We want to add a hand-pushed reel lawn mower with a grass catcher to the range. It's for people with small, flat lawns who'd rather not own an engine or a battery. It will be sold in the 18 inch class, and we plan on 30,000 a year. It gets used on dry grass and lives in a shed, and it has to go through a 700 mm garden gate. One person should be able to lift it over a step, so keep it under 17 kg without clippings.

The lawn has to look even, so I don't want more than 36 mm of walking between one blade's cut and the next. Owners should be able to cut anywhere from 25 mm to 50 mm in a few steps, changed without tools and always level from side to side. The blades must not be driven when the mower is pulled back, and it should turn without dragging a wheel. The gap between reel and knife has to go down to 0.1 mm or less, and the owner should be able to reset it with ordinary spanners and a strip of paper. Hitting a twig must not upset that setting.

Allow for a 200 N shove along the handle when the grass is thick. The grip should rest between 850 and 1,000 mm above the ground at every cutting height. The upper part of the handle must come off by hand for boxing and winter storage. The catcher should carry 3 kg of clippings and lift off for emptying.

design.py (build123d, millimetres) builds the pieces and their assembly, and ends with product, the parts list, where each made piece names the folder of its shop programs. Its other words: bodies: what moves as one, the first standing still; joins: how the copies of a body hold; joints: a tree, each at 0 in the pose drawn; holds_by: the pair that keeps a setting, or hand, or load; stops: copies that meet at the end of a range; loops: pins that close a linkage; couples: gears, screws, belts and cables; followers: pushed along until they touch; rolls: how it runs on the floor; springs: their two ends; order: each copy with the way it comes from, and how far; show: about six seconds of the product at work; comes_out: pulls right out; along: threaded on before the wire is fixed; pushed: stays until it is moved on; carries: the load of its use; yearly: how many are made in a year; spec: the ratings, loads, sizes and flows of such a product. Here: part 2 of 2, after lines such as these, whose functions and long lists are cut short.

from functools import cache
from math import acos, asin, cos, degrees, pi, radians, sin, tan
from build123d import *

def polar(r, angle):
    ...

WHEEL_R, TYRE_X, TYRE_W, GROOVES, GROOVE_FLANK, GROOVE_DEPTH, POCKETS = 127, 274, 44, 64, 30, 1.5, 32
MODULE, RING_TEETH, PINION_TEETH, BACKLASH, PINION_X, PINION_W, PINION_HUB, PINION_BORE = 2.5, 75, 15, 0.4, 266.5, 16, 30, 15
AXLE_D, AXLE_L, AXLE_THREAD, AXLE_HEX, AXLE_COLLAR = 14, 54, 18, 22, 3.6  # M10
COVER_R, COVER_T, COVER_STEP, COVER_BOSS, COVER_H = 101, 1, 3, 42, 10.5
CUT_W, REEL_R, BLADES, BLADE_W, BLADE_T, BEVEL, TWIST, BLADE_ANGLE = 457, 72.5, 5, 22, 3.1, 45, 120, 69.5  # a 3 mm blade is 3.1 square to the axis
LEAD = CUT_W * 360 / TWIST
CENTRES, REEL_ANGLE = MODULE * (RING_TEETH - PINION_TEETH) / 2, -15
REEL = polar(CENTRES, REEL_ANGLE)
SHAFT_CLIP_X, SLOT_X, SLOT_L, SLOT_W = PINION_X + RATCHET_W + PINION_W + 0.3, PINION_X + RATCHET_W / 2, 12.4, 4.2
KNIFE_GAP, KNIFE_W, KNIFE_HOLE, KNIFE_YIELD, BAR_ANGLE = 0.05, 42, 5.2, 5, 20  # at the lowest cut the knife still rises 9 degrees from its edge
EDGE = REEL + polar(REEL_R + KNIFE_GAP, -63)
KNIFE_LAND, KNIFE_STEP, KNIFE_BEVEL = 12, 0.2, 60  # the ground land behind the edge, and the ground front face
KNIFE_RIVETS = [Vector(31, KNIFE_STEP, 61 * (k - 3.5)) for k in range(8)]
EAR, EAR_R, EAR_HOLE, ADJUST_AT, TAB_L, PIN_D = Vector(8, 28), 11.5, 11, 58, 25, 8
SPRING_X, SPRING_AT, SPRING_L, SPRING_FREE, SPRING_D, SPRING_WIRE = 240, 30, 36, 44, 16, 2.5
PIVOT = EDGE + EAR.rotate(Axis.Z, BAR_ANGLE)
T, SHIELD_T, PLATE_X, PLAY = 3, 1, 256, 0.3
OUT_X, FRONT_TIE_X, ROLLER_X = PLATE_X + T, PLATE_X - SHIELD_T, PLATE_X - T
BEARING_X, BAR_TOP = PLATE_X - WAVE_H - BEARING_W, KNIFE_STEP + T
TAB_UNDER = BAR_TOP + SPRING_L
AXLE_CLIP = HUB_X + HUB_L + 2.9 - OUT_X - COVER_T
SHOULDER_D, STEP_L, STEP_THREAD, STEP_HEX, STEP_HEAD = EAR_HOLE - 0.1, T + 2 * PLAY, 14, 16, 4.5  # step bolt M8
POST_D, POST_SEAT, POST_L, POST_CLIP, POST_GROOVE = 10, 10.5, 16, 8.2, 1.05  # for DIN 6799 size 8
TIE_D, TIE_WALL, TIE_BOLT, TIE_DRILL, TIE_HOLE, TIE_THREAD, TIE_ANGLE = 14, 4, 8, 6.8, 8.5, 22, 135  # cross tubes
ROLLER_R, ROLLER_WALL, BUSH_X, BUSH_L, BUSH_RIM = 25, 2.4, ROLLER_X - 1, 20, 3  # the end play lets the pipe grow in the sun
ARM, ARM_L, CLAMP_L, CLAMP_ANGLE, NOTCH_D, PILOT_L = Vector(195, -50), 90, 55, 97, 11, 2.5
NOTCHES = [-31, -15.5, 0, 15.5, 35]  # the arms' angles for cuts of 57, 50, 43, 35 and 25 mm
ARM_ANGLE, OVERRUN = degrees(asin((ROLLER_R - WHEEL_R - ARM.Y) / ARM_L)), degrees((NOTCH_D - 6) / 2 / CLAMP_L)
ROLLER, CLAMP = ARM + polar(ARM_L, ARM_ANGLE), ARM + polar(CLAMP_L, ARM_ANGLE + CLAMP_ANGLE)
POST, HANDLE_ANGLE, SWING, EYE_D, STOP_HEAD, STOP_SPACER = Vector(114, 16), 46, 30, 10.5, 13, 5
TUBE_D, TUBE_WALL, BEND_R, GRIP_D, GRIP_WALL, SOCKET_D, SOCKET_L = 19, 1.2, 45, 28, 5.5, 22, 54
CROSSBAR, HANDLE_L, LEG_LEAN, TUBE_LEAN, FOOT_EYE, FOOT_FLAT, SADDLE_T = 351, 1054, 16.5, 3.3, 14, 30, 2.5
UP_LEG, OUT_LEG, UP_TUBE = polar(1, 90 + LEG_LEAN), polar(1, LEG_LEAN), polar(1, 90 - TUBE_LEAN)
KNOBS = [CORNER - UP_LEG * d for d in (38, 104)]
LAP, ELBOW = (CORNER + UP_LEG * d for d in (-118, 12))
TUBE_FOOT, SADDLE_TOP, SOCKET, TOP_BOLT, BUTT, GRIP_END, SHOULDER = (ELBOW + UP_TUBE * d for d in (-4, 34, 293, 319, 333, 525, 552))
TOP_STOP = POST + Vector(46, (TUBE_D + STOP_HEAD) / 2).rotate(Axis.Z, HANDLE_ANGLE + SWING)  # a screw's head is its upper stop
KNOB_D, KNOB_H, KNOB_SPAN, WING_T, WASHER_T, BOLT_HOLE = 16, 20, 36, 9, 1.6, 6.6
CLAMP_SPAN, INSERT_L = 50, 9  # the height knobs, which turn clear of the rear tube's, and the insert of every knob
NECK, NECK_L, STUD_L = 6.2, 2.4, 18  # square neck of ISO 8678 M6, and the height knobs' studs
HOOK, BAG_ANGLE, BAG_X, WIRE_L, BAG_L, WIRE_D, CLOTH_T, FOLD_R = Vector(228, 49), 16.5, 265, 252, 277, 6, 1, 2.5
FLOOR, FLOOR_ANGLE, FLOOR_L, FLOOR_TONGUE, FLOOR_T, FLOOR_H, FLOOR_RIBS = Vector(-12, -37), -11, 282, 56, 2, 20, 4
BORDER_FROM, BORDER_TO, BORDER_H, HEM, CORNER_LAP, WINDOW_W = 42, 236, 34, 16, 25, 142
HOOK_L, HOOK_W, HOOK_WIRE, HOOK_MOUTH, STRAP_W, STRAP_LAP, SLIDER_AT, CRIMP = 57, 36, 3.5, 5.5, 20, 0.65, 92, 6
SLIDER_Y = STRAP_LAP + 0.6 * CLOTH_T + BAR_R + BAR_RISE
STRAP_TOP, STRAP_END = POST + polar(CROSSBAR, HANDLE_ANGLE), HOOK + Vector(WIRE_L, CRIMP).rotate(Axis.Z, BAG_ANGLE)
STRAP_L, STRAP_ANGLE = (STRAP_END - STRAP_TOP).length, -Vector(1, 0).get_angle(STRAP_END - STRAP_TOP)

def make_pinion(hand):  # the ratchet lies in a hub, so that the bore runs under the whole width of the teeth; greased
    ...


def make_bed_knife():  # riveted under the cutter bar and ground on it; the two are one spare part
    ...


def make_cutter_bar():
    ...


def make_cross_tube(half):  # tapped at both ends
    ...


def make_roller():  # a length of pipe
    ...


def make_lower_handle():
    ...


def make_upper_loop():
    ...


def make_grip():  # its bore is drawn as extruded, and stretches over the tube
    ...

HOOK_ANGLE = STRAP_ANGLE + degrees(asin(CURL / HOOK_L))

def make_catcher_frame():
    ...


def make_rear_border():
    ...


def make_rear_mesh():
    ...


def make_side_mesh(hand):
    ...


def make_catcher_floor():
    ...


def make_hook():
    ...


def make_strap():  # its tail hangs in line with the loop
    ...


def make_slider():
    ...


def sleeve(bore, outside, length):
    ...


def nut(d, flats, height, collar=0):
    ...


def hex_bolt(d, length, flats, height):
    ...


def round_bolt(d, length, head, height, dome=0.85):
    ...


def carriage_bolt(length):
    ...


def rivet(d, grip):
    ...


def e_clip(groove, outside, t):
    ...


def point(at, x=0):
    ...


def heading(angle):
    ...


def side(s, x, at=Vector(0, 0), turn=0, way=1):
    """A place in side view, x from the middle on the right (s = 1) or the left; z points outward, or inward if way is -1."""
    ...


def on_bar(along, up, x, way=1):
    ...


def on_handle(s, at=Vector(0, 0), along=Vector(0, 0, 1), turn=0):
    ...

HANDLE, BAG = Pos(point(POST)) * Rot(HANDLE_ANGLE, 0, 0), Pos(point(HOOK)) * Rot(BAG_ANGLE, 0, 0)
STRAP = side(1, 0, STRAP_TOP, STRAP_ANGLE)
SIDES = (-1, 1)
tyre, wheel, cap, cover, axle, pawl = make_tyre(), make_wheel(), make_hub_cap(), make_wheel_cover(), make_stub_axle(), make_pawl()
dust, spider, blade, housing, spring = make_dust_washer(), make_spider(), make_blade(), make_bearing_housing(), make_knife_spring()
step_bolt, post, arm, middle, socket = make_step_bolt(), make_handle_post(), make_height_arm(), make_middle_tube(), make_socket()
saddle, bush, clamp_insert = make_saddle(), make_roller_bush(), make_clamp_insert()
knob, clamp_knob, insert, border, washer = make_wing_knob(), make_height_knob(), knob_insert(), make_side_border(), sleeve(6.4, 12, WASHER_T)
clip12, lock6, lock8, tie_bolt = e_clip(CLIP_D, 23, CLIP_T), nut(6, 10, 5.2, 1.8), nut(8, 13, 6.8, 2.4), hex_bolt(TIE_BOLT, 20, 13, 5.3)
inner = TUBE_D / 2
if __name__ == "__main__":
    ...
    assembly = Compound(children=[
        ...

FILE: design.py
        side(-1, PINION_X, REEL, REEL_ANGLE) * make_pinion(-1),  # Left pinion-1
        side(1, PINION_X, REEL, REEL_ANGLE) * make_pinion(1),  # Right pinion-1
        *[side(s, SHAFT_CLIP_X, REEL) * clip12 for s in SIDES],  # Pinion clip
        *[side(s, OUT_X, turn=REEL_ANGLE) * cover for s in SIDES],  # Wheel cover
        *[side(s, OUT_X + COVER_T) * axle for s in SIDES],  # Stub axle
        *[side(s, PLATE_X, way=-1) * nut(10, 16, 8.4, 3) for s in SIDES],  # Axle nut

        *[side(s, TYRE_X, turn=REEL_ANGLE) * wheel for s in SIDES],  # Wheel
        *[side(s, TYRE_X, turn=REEL_ANGLE) * tyre for s in SIDES],  # Tyre
        *[side(s, OUT_X + COVER_T + AXLE_CLIP - 2.5) * sleeve(15, 28, 2.5) for s in SIDES],  # Wheel washer
        *[side(s, OUT_X + COVER_T + AXLE_CLIP) * clip12 for s in SIDES],  # Wheel clip
        *[side(s, TYRE_X + TYRE_W - 2) * cap for s in SIDES],  # Hub cap
        side(1, 0, EDGE, BAR_ANGLE) * make_cutter_bar(),  # Cutter bar-1
        side(1, 0, EDGE, BAR_ANGLE) * make_bed_knife(),  # Bed knife-1
        *[on_bar(at.X, BAR_TOP, at.Z) * rivet(5, BAR_TOP + T) for at in KNIFE_RIVETS],  # Knife rivet
        *[on_bar(SPRING_AT, BAR_TOP, s * SPRING_X) * spring for s in SIDES],  # Knife spring
        *[on_bar(SPRING_AT, KNIFE_STEP, s * SPRING_X, -1) * round_bolt(PIN_D, 35, 14, 4) for s in SIDES],  # Spring pin
        *[on_bar(ADJUST_AT, KNIFE_STEP, s * SPRING_X, -1) * hex_bolt(6, 55, 10, 4) for s in SIDES],  # Adjusting bolt
        *[on_bar(ADJUST_AT, TAB_UNDER + T, s * SPRING_X) * lock6 for s in SIDES],  # Adjusting nut
        *[side(s, PLATE_X - STEP_L, at, way=-1) * step_bolt for at in (PIVOT, ARM) for s in SIDES],  # Step bolt
        *[side(s, OUT_X, at) * lock8 for at in (PIVOT, ARM) for s in SIDES],  # Pivot nut
        *[side(1, s * (PLATE_X - T / 2), ARM, ARM_ANGLE) * arm for s in SIDES],  # Height arm
        side(1, 0, ROLLER) * make_cross_tube(ROLLER_X),  # Roller axle-1
        side(1, 0, ROLLER) * make_roller(),  # Roller-1
        *[side(s, BUSH_X, ROLLER) * bush for s in SIDES],  # Roller bush
        *[side(s, ROLLER_X, CLAMP, way=-1) * round_bolt(6, STUD_L, 10, 2) for s in SIDES],  # Clamp stud
        *[side(s, OUT_X + WASHER_T, CLAMP) * clamp_knob for s in SIDES],  # Height knob
        *[side(s, OUT_X, CLAMP) * clamp_insert for s in SIDES],  # Clamp insert
        *[side(s, PLATE_X, TOP_STOP, way=-1) * sleeve(8.4, 14, STOP_SPACER) for s in SIDES],  # Stop washer
        *[side(s, PLATE_X - STOP_SPACER, TOP_STOP, way=-1) * round_bolt(8, 20, STOP_HEAD, 8, 0.1) for s in SIDES],  # Stop screw
        *[side(s, OUT_X, TOP_STOP) * lock8 for s in SIDES],  # Stop nut
        *[side(s, OUT_X, POST, way=-1) * post for s in SIDES],  # Handle post
        *[side(s, OUT_X - POST_CLIP + 2, POST, way=-1) * sleeve(10.5, 20, 2) for s in SIDES],  # Post washer
        *[side(s, OUT_X - POST_CLIP, POST, HANDLE_ANGLE, -1) * e_clip(8, 16, 1) for s in SIDES],  # Post clip
        HANDLE * make_lower_handle(),  # Lower handle-1
        *[on_handle(s, TUBE_FOOT, UP_TUBE) * middle for s in SIDES],  # Middle tube
        *[on_handle(s, LAP, OUT_LEG, 180) * saddle for s in SIDES],  # Saddle
        *[on_handle(s, at + OUT_LEG * (inner + SADDLE_T), OUT_LEG) * carriage_bolt(35) for s in SIDES for at in KNOBS],  # Handle bolt
        *[on_handle(s, at - OUT_LEG * inner, -OUT_LEG) * washer for s in SIDES for at in KNOBS],  # Knob washer
        *[on_handle(s, at - OUT_LEG * (inner + WASHER_T), -OUT_LEG, 25 * s) * knob for s in SIDES for at in KNOBS],  # Wing knob
        *[on_handle(s, at - OUT_LEG * (inner + WASHER_T), -OUT_LEG, 25 * s) * insert for s in SIDES for at in KNOBS],  # Knob insert
        HANDLE * make_upper_loop(),  # Upper loop-1
        *[on_handle(s, SOCKET, UP_TUBE) * socket for s in SIDES],  # Socket
        HANDLE * make_grip(),  # Grip-1
        *[HANDLE * Pos(s * TOP_BOLT.X, TOP_BOLT.Y, SOCKET_D / 2) * round_bolt(6, 30, 13.6, 3.3) for s in SIDES],  # Socket bolt
        *[HANDLE * Pos(s * TOP_BOLT.X, TOP_BOLT.Y, -SOCKET_D / 2) * Rot(180, 0, 0) * lock6 for s in SIDES],  # Socket nut
        BAG * make_catcher_frame(),  # Catcher frame-1
        *[BAG * Pos(s * BAG_X, (BORDER_FROM + BORDER_TO) / 2) * Rot(90, 0, 0) * border for s in SIDES],  # Side border
        side(1, 0, HOOK) * make_rear_border(),  # Rear border-1
        side(1, 0, HOOK) * make_rear_mesh(),  # Rear mesh-1
        side(-1, BAG_X, HOOK) * make_side_mesh(-1),  # Left mesh-1
        side(1, BAG_X, HOOK) * make_side_mesh(1),  # Right mesh-1
        Pos(point(HOOK + FLOOR)) * Rot(FLOOR_ANGLE, 0, 0) * make_catcher_floor(),  # Catcher floor-1
        STRAP * make_strap(),  # Strap-1
        STRAP * Pos(SLIDER_AT, SLIDER_Y) * Rot(-90, 0, 0) * make_slider(),  # Slider-1
        side(1, 0, STRAP_END - polar(HOOK_L, STRAP_ANGLE), HOOK_ANGLE) * make_hook(),  # Hook-1
    ])


def copies(*names, count=2):
    return [f"{name}-{k + 1}" for name in names for k in range(count)]


def made(name, material, finish, **more):
    return {name: {"folder": name.lower().replace(" ", "_"), "material": material, "finish": finish, **more}}


def male(d, pitch, start, end):
    return [{"male": True, "d": d, "pitch": pitch, "from": [0, 0, start], "to": [0, 0, end]}]


def female(*sizes):
    return [{**thread, "male": False} for thread in male(*sizes)]


def hinge(name, on, at, moves=None, **more):
    return {"name": name, "type": "hinge", "on": on, "moves": moves or name, "at": point(at), "axis": [1, 0, 0], **more}


def put(names, way=None, travel=40, **more):
    return {"put": [names] if isinstance(names, str) else names, **({"from": list(way), "travel": travel} if way else {}), **more}


def each_side(*names, way=1, travel=40, first=1):
    """Left and right copies of each piece in turn, from outside (way 1) or from inside (way -1)."""
    return [put(f"{name}-{first + k}", (s * way, 0, 0), travel) for name in names for k, s in enumerate(SIDES)]


def front_fixings(k):
    s = SIDES[k - 1]
    return [put(f"Shield screw-{k}", (s, 0, 0)), put(f"Shield nut-{k}", path=[[-18 * s, 0, 0], [0, 22, 0], [0, 0, -120]]),
            *(put(f"{name}-{k}", (s, 0, 0)) for name in ("Wheel cover", "Stub axle", "Tube bolt")), put(f"Axle nut-{k}", (-s, 0, 0), 15)]


def post_fixings(k):
    return [put(f"Post washer-{k}", (-SIDES[k - 1], 0, 0), 12), put(f"Post clip-{k}", heading(HANDLE_ANGLE + 180), 14)]


def direction(place):
    return list(Plane(place).z_dir)


def tapped(half):
    return [{"male": False, "d": TIE_BOLT, "pitch": 1.25, "from": [0, 0, s * half], "to": [0, 0, s * (half - TIE_THREAD)]} for s in SIDES]


RED, BLACK, GRAPHITE, ZINC = "#e01f26 paint", "#141414 paint", "#38383c paint", "zinc steel"
STEEL, DRAWING, HEADING = "mild steel S235", "steel DC01", "cold-heading steel C10C"
HANDS, ORIGIN = ("Left", "Right"), Vector(0, 0)
BAR_UP, BAR_DOWN, HANDLE_UP = direction(on_bar(0, 0, 0)), direction(on_bar(0, 0, 0, -1)), direction(HANDLE)
RATIO, RIVETS = RING_TEETH / PINION_TEETH, copies("Knife rivet", count=len(KNIFE_RIVETS))

HEIGHTS = [NOTCHES[0] - OVERRUN, NOTCHES[-1] + OVERRUN]

product = {
    "name": "Reel lawn mower, 18 inch",
    "yearly": 30000,
    "pieces": {
        **made("Left side plate", STEEL, RED), **made("Right side plate", STEEL, RED), **made("Shield", DRAWING, RED),
        **made("Front cross tube", STEEL, BLACK, threads=tapped(FRONT_TIE_X)), **made("Rear cross tube", STEEL, BLACK, threads=tapped(PLATE_X)),
        **made("Bearing housing", DRAWING, ZINC), **made("Reel shaft", "structural steel S355", BLACK), **made("Spider", STEEL, BLACK),
        **made("Blade", "steel C45", BLACK), **made("Dust washer", "PA6", "black plastic"), **made("Pawl", "sintered steel", "steel"),
        **made("Left pinion", "sintered steel", "steel"), **made("Right pinion", "sintered steel", "steel"), **made("Wheel cover", DRAWING, RED),

        **made("Stub axle", HEADING, ZINC, threads=male(10, 1.5, -1.5, -AXLE_THREAD)), **made("Wheel", "PP", "#b0aeaa plastic"),
        **made("Tyre", "TPE", "#333333 rubber"), **made("Hub cap", "PP", "#e01f26 plastic"), **made("Cutter bar", STEEL, RED),
        **made("Bed knife", "steel C45", "#8c1620 paint"), **made("Knife spring", "spring steel", ZINC),
        **made("Step bolt", HEADING, ZINC, threads=male(8, 1.25, -STEP_L - 1.5, -STEP_L - STEP_THREAD)), **made("Height arm", STEEL, BLACK),
        **made("Roller axle", STEEL, ZINC, threads=tapped(ROLLER_X)), **made("Roller", "PVC", "black plastic"),
        **made("Roller bush", "PA6", "black plastic"), **made("Saddle", STEEL, GRAPHITE), **made("Clamp insert", HEADING, ZINC, threads=female(6, 1, -PILOT_L, WASHER_T + INSERT_L)),
        **made("Wing knob", "PA6", "#e8343a plastic"), **made("Height knob", "PA6", "black plastic"),
        **made("Handle post", HEADING, ZINC), **made("Lower handle", STEEL, GRAPHITE), **made("Middle tube", STEEL, GRAPHITE),
        **made("Upper loop", STEEL, GRAPHITE), **made("Socket", STEEL, GRAPHITE), **made("Grip", "foam", "#2b2b2b foam"),
        **made("Catcher frame", "structural steel S355", BLACK), **made("Side border", "fabric", "#222222 fabric"), **made("Rear border", "fabric", "#2c2c2c fabric"),
        **made("Rear mesh", "fabric", "#9c9c9c fabric"), **made("Left mesh", "fabric", "#303030 fabric"), **made("Right mesh", "fabric", "#303030 fabric"),
        **made("Catcher floor", "PP", "black plastic"), **made("Strap", "fabric", "#141414 fabric"), **made("Slider", "acetal (POM)", "black plastic"),
        **made("Hook", "structural steel S355", ZINC),
        **{name: {"bought": size} for name, size in {
            "Tube bolt": "ISO4017 M8x20",  # with a locking patch on the thread
            "Shield screw": "ISO7380 M4x10", "Shield nut": "ISO10511 M4", "Housing rivet": "RIVET 4x4.5",
            "Bearing outer ring": "BEARING 6002", "Bearing inner ring": "BEARING 6002", "Pinion clip": "DIN6799 12", "Wheel clip": "DIN6799 12",
            "Axle nut": "ISO7040 M10", "Wheel washer": "ISO7089 M14", "Adjusting bolt": "ISO4017 M6x55", "Adjusting nut": "ISO7040 M6",
            "Pivot nut": "ISO7040 M8", "Post washer": "ISO7089 M10", "Post clip": "DIN6799 8",
            "Stop screw": "ISO4762 M8x20", "Stop nut": "ISO7040 M8", "Knob washer": "ISO7089 M6", "Socket nut": "ISO7040 M6"}.items()},
        "Handle bolt": {"bought": "cup head square neck bolt ISO 8678 M6x35", "finish": ZINC, "material": "steel", "threads": male(6, 1, -NECK_L, -35)},
        "Knife rivet": {"bought": "RIVET 5x6.2", "finish": "#8c1620 paint"},
        "Knob insert": {"bought": "grooved hexagon mould-in insert M6x9", "finish": ZINC, "material": "steel", "threads": female(6, 1, 0, INSERT_L)},
        "Wave spring": {"bought": "bearing preload wave spring washer 26.5 x 31.7, 3 free, 60 N at 1.2", "finish": "blackened steel", "material": "spring steel"},
        "Spring pin": {"bought": "round head grooved pin ISO 8746 8x35", "finish": ZINC, "material": "steel"},
        "Stop washer": {"bought": "spacer 8.4 x 14 x 5", "finish": ZINC, "material": "steel"},
        "Tube knob": {"bought": "high knurled thumb screw DIN 464 M8x20", "finish": ZINC, "material": "steel", "threads": male(TIE_BOLT, 1.25, 0, -20)},
        "Clamp stud": {"bought": "knurled press-in stud M6x18", "finish": ZINC, "material": "steel", "threads": male(6, 1, -3.5, -STUD_L)},
        "Socket bolt": {"bought": "flanged button head screw ISO 7380-2 M6x30", "finish": "chrome", "material": "steel", "threads": male(6, 1, 0, -30)},
    },
    "bodies": {
        "frame": ["Left side plate-1"],
        "left wheel": ["Wheel-1", "Tyre-1", "Hub cap-1"],
        "right wheel": ["Wheel-2", "Tyre-2", "Hub cap-2"],
        # Dust washers and clips ride loose on the shaft, and the adjusting bolts loose in the bar
        "reel": ["Reel shaft-1", *copies("Spider", "Blade", count=5), *copies("Bearing inner ring", "Dust washer", "Pinion clip")],
        "pinions": ["Left pinion-1", "Right pinion-1"],  # one body, as in a straight run; in a turn each goes at its own wheel's speed
        "left pawl": ["Pawl-1"],
        "right pawl": ["Pawl-2"],
        "knife": ["Cutter bar-1", "Bed knife-1", *RIVETS, *copies("Spring pin", "Adjusting bolt", "Adjusting nut")],
        "height": [*copies("Height arm", "Clamp stud"), "Roller axle-1", "Tube bolt-3", "Tube bolt-4"],
        "left knob": ["Height knob-1", "Clamp insert-1"],
        "right knob": ["Height knob-2", "Clamp insert-2"],
        "roller": ["Roller-1", *copies("Roller bush")],
        "handle": ["Lower handle-1", "Upper loop-1", "Grip-1", *copies("Middle tube", "Saddle", "Socket", "Socket bolt", "Socket nut"),
                   *copies("Handle bolt", "Knob washer", "Wing knob", "Knob insert", count=4)],
        "catcher": ["Catcher frame-1", *copies("Side border"), "Rear border-1", "Rear mesh-1", "Left mesh-1", "Right mesh-1", "Catcher floor-1"],
        "strap": ["Strap-1", "Slider-1", "Hook-1"],  # taut, at one length: it can go slack, and the slider sets its length
    },
    "joins": [
        *([spider, "Reel shaft-1", "weld"] for spider in copies("Spider", count=5)),  # MIG
        *([blade, spider, "weld"] for blade in copies("Blade", count=5) for spider in copies("Spider", count=5)),
        *([socket, "Upper loop-1", "weld"] for socket in copies("Socket")),
        *([f"{a}-{k}", f"{b}-{k}", how] for k in (1, 2) for a, b, how in (
            ("Tyre", "Wheel", "press"), ("Hub cap", "Wheel", "snap"), ("Saddle", "Middle tube", "weld"),
            ("Clamp insert", "Height knob", "overmould"), ("Clamp stud", "Height arm", "press"))),
        *([copy, b, "press"] for a, b in (("Bearing inner ring", "Reel shaft-1"), ("Spring pin", "Cutter bar-1"), ("Roller bush", "Roller-1")) for copy in copies(a)),
        *([f"Handle post-{k + 1}", f"{hand} side plate-1", "press"] for k, hand in enumerate(HANDS)),
        *([f"Knob insert-{k}", f"Wing knob-{k}", "overmould"] for k in range(1, 5)),
        *([f"Housing rivet-{k + 1}", piece, "stake"] for k in range(6) for piece in (f"Bearing housing-{k // 3 + 1}", f"{HANDS[k // 3]} side plate-1")),
        *([pin, piece, "stake"] for pin in RIVETS for piece in ("Bed knife-1", "Cutter bar-1")),
        ["Grip-1", "Upper loop-1", "press"],
        # The strap is woven through the slider and looped round the hook's bar, and its top loop is sewn shut on itself
        ["Strap-1", "Slider-1", "tie"], ["Strap-1", "Hook-1", "tie"],
        # The borders' hems are also sewn shut on themselves, round the frame
        *([a, b, "sew"] for a, b in (
            ("Left mesh-1", "Side border-1"), ("Right mesh-1", "Side border-2"), ("Rear mesh-1", "Rear border-1"),
            ("Left mesh-1", "Rear mesh-1"), ("Right mesh-1", "Rear mesh-1"),
            ("Catcher floor-1", "Left mesh-1"), ("Catcher floor-1", "Right mesh-1"), ("Catcher floor-1", "Rear mesh-1"))),
    ],
    "joints": [
        hinge("left wheel", "frame", ORIGIN), hinge("right wheel", "frame", ORIGIN), hinge("pinions", "frame", REEL),
        hinge("freewheel", "pinions", REEL, "reel"),  # free in the positive sense only: the pawls lock the other
        # The pinions' ramps shuttle the pawls, which have no spring
        *({"name": name, "type": "slide", "on": "reel", "moves": name, "at": point(REEL), "axis": heading(REEL_ANGLE), "range": [-3.8, 0.4], "holds_by": "load"} for name in ("left pawl", "right pawl")),
        # The range is the knife's give; the adjusting nuts also shift its zero, by 0.23 mm of gap a turn
        hinge("knife", "frame", PIVOT, range=[0, KNIFE_YIELD], holds_by=["Adjusting nut-2", "Right side plate-1"]),
        # Three turns of each knob draw its pilot out of the notch; to set the height, only the roller is tipped off the ground
        hinge("height", "frame", ARM, range=HEIGHTS, after={"left knob": -1080, "right knob": -1080}, holds_by=["Clamp insert-2", "Right side plate-1"], lifted=True),
        *({"name": f"{hand.lower()} knob", "type": "screw", "on": "height", "moves": f"{hand.lower()} knob", "at": point(CLAMP), "axis": [-s, 0, 0], "pitch": 1,
           "range": [-360 * (STUD_L - 2 * T + PILOT_L), 0], "comes_out": True} for hand, s in zip(HANDS, SIDES)),
        hinge("roller", "height", ROLLER),
        hinge("handle", "frame", POST, range=[0, SWING], holds_by="hand"),
        # For emptying, the hook is taken off and the catcher lifts out of its notches
        hinge("catcher", "frame", HOOK), hinge("strap", "handle", STRAP_TOP),
    ],
    "stops": [
        {"joint": "knife", "at": 0, "between": ["Adjusting nut-2", "Right side plate-1"]},
        {"joint": "knife", "at": KNIFE_YIELD, "between": ["Cutter bar-1", "Right side plate-1"]},
        *({"joint": "height", "at": at, "between": ["Clamp stud-2", "Right side plate-1"]} for at in HEIGHTS),
        {"joint": "handle", "at": 0, "between": ["Lower handle-1", "Rear cross tube-1"]},
        {"joint": "handle", "at": SWING, "between": ["Lower handle-1", "Stop screw-2"]},
    ],
    "loops": [{"between": ["strap", "catcher"], "at": point(STRAP_END), "axis": [1, 0, 0]}],
    "couples": [
        {"follows": "pinions", "drive": "left wheel", "ratio": RATIO, "between": ["Left pinion-1", "Wheel-1"]},
        {"follows": "right wheel", "drive": "pinions", "ratio": 1 / RATIO, "between": ["Wheel-2", "Right pinion-1"]},
    ],
    "followers": [{"joint": f"{hand.lower()} pawl", "between": [f"Pawl-{k + 1}", f"{hand} pinion-1"], "pushed": True} for k, hand in enumerate(HANDS)],
    "springs": [{"copy": f"Knife spring-{k + 1}", "from": ["knife", list(on_bar(SPRING_AT, BAR_TOP, s * SPRING_X).position)],
                 "to": ["frame", list(on_bar(SPRING_AT, TAB_UNDER, s * SPRING_X).position)]} for k, s in enumerate(SIDES)],
    "rolls": {"along": [0, -1, 0], "wheels": [["left wheel", "Tyre-1"], ["right wheel", "Tyre-2"], ["roller", "Roller-1"]], "driven_by": "left wheel"},
    "order": [
        {"group": "reel", "steps": [
            put("Reel shaft-1"), *(put(spider, (1, 0, 0), 560) for spider in copies("Spider", count=5)),
            *(put(blade, (1, 0, 0), CUT_W, lead=-LEAD, at=point(REEL)) for blade in copies("Blade", count=5)),
            # Welded in a jig, hardened, straightened, and then journals and blades are ground between the same centres
            *(put([f"Bearing outer ring-{k + 1}", f"Bearing inner ring-{k + 1}"], (s, 0, 0), 55) for k, s in enumerate(SIDES))]},
        {"group": "bar", "steps": [put("Cutter bar-1"), put("Bed knife-1", BAR_DOWN), put(RIVETS, BAR_UP),  # the knife is ground now, located by the pivot holes
                                   put(copies("Spring pin", "Adjusting bolt"), BAR_DOWN, 60), put(copies("Knife spring"), BAR_UP, 50)]},
        *({"group": hand, "steps": [
            put(f"{hand} side plate-1"), put(f"Handle post-{k}", (s, 0, 0)), put(f"Wave spring-{k}", (-s, 0, 0)), put(f"Bearing housing-{k}", (-s, 0, 0)),
            put([f"Housing rivet-{3 * k - n}" for n in range(3)], (s, 0, 0))]} for hand, s, k in zip(HANDS, SIDES, (1, 2))),
        {"group": "roller", "steps": [put("Roller-1"), *each_side("Roller bush"), put("Roller axle-1", (1, 0, 0), 520)]},
        *({"group": f"arm-{k + 1}", "steps": [put(f"Height arm-{k + 1}"), put(f"Clamp stud-{k + 1}", (-s, 0, 0))]} for k, s in enumerate(SIDES)),
        # The knobs come out of the mould with their inserts in them
        *({"group": f"{name}-{k + 1}", "steps": [put(f"{insert}-{k + 1}"), put(f"{name}-{k + 1}", (0, 0, 1))]}
          for name, insert, count in (("Height knob", "Clamp insert", 2), ("Wing knob", "Knob insert", 4)) for k in range(count)),
        *({"group": f"wheel-{k + 1}", "steps": [put(f"Wheel-{k + 1}"), put(f"Tyre-{k + 1}", (s, 0, 0), 60)]} for k, s in enumerate(SIDES)),
        *({"group": f"middle-{k + 1}", "steps": [put(f"Middle tube-{k + 1}"), put(f"Saddle-{k + 1}", direction(on_handle(s, along=OUT_LEG)))]} for k, s in enumerate(SIDES)),
        {"group": "loop", "steps": [put("Upper loop-1"), *(put(f"Socket-{k + 1}", direction(on_handle(s, along=-UP_TUBE))) for k, s in enumerate(SIDES)),
                                    put("Grip-1", along="Upper loop-1"),
                                    *(put(f"@middle-{k + 1}", direction(on_handle(s, along=-UP_TUBE)), 45) for k, s in enumerate(SIDES)),
                                    put(copies("Socket bolt"), HANDLE_UP), put(copies("Socket nut"), [-v for v in HANDLE_UP])]},
        {"group": "catcher", "steps": [
            put("Catcher frame-1"), *(put(cloth, along="Catcher frame-1") for cloth in (*copies("Side border"), "Rear border-1")),
            put(["Left mesh-1", "Right mesh-1"], [-v for v in direction(BAG)]), put("Catcher floor-1", (0, 0, -1)), put("Rear mesh-1", (0, 0, -1), 60)]},
        {"group": "shield", "steps": [put("Shield-1"), put("Front cross tube-1", (0, 0, -1))]},
        # All that spans the frame is fixed to the right plate; the left one then slides on by hand, piloted by the bearing
        put("@Right"), put("@reel", (-1, 0, 0), 60), put("Rear cross tube-1", (0, 0, 1)), put("Tube knob-2", (1, 0, 0)), put("@shield", (0, -1, 1), 80), *front_fixings(2),
        put("Lower handle-1", (-1, 0, 0), 20), *post_fixings(2), put("@Left", (-1, 0, 0), 60), put("Tube knob-1", (-1, 0, 0)), *front_fixings(1), *post_fixings(1),
        *each_side("Stop washer", "Stop screw", way=-1, travel=25), *each_side("Stop nut"),
        # A fixture lifts the bar against its springs, and the nuts keep the knife off the reel before the pivots go in
        put("@bar", BAR_DOWN, 70), put(copies("Adjusting nut"), path=[[15 * v for v in BAR_UP], [0, 140, 40]]), *each_side("Step bolt", way=-1, travel=19), *each_side("Pivot nut"),
        *each_side("@arm", way=-1, travel=17), *each_side("Step bolt", way=-1, travel=19, first=3), *each_side("Pivot nut", first=3),
        put("@roller", (0, 1, -1), 60), *each_side("Tube bolt", first=3), *each_side("@Height knob"),
        *each_side("Dust washer"), *(put(f"Pawl-{k + 1}", path=[[-22 * v for v in heading(REEL_ANGLE)], [50 * s, 0, 0]]) for k, s in enumerate(SIDES)),
        *(put(f"{hand} pinion-1", (s, 0, 0)) for hand, s in zip(HANDS, SIDES)), put(copies("Pinion clip"), (0, -1, 0), 20),
        *each_side("@wheel", travel=60), *each_side("Wheel washer"), put(copies("Wheel clip"), (0, -1, 0), 16), *each_side("Hub cap"),
        put("@loop", direction(HANDLE * Rot(-90, 0, 0)), 140),
        *(put(f"{name}-{k + 1}", direction(on_handle(SIDES[k // 2], along=OUT_LEG * way))) for name, way in (("Handle bolt", 1), ("Knob washer", -1), ("@Wing knob", -1)) for k in range(4)),
        put("@catcher", (0, 0, 1), 30), put("Hook-1", path=[[far * v for v in heading(HOOK_ANGLE + turn)] for far, turn in ((36, 0), (14, 90), (60, 180))]),
        put("Strap-1", in_place="threaded"), put("Slider-1", along="Strap-1"),
    ],
    "show": [{"move": {"handle": 12}, "seconds": 1}, {"move": {"left wheel": 270}, "seconds": 3, "steady": True}, {"move": {"freewheel": 360}, "seconds": 1.2},
             {"move": {"handle": 0}, "seconds": 1}],
    "carries": [{"on": ["Catcher floor-1"], "newtons": 30}],
    "spec": {"size": [2 * (TYRE_X + TYRE_W), None, None], "loads": [{"on": "Grip-1", "newtons": 200, "way": heading(HANDLE_ANGLE + 180)}]},
}
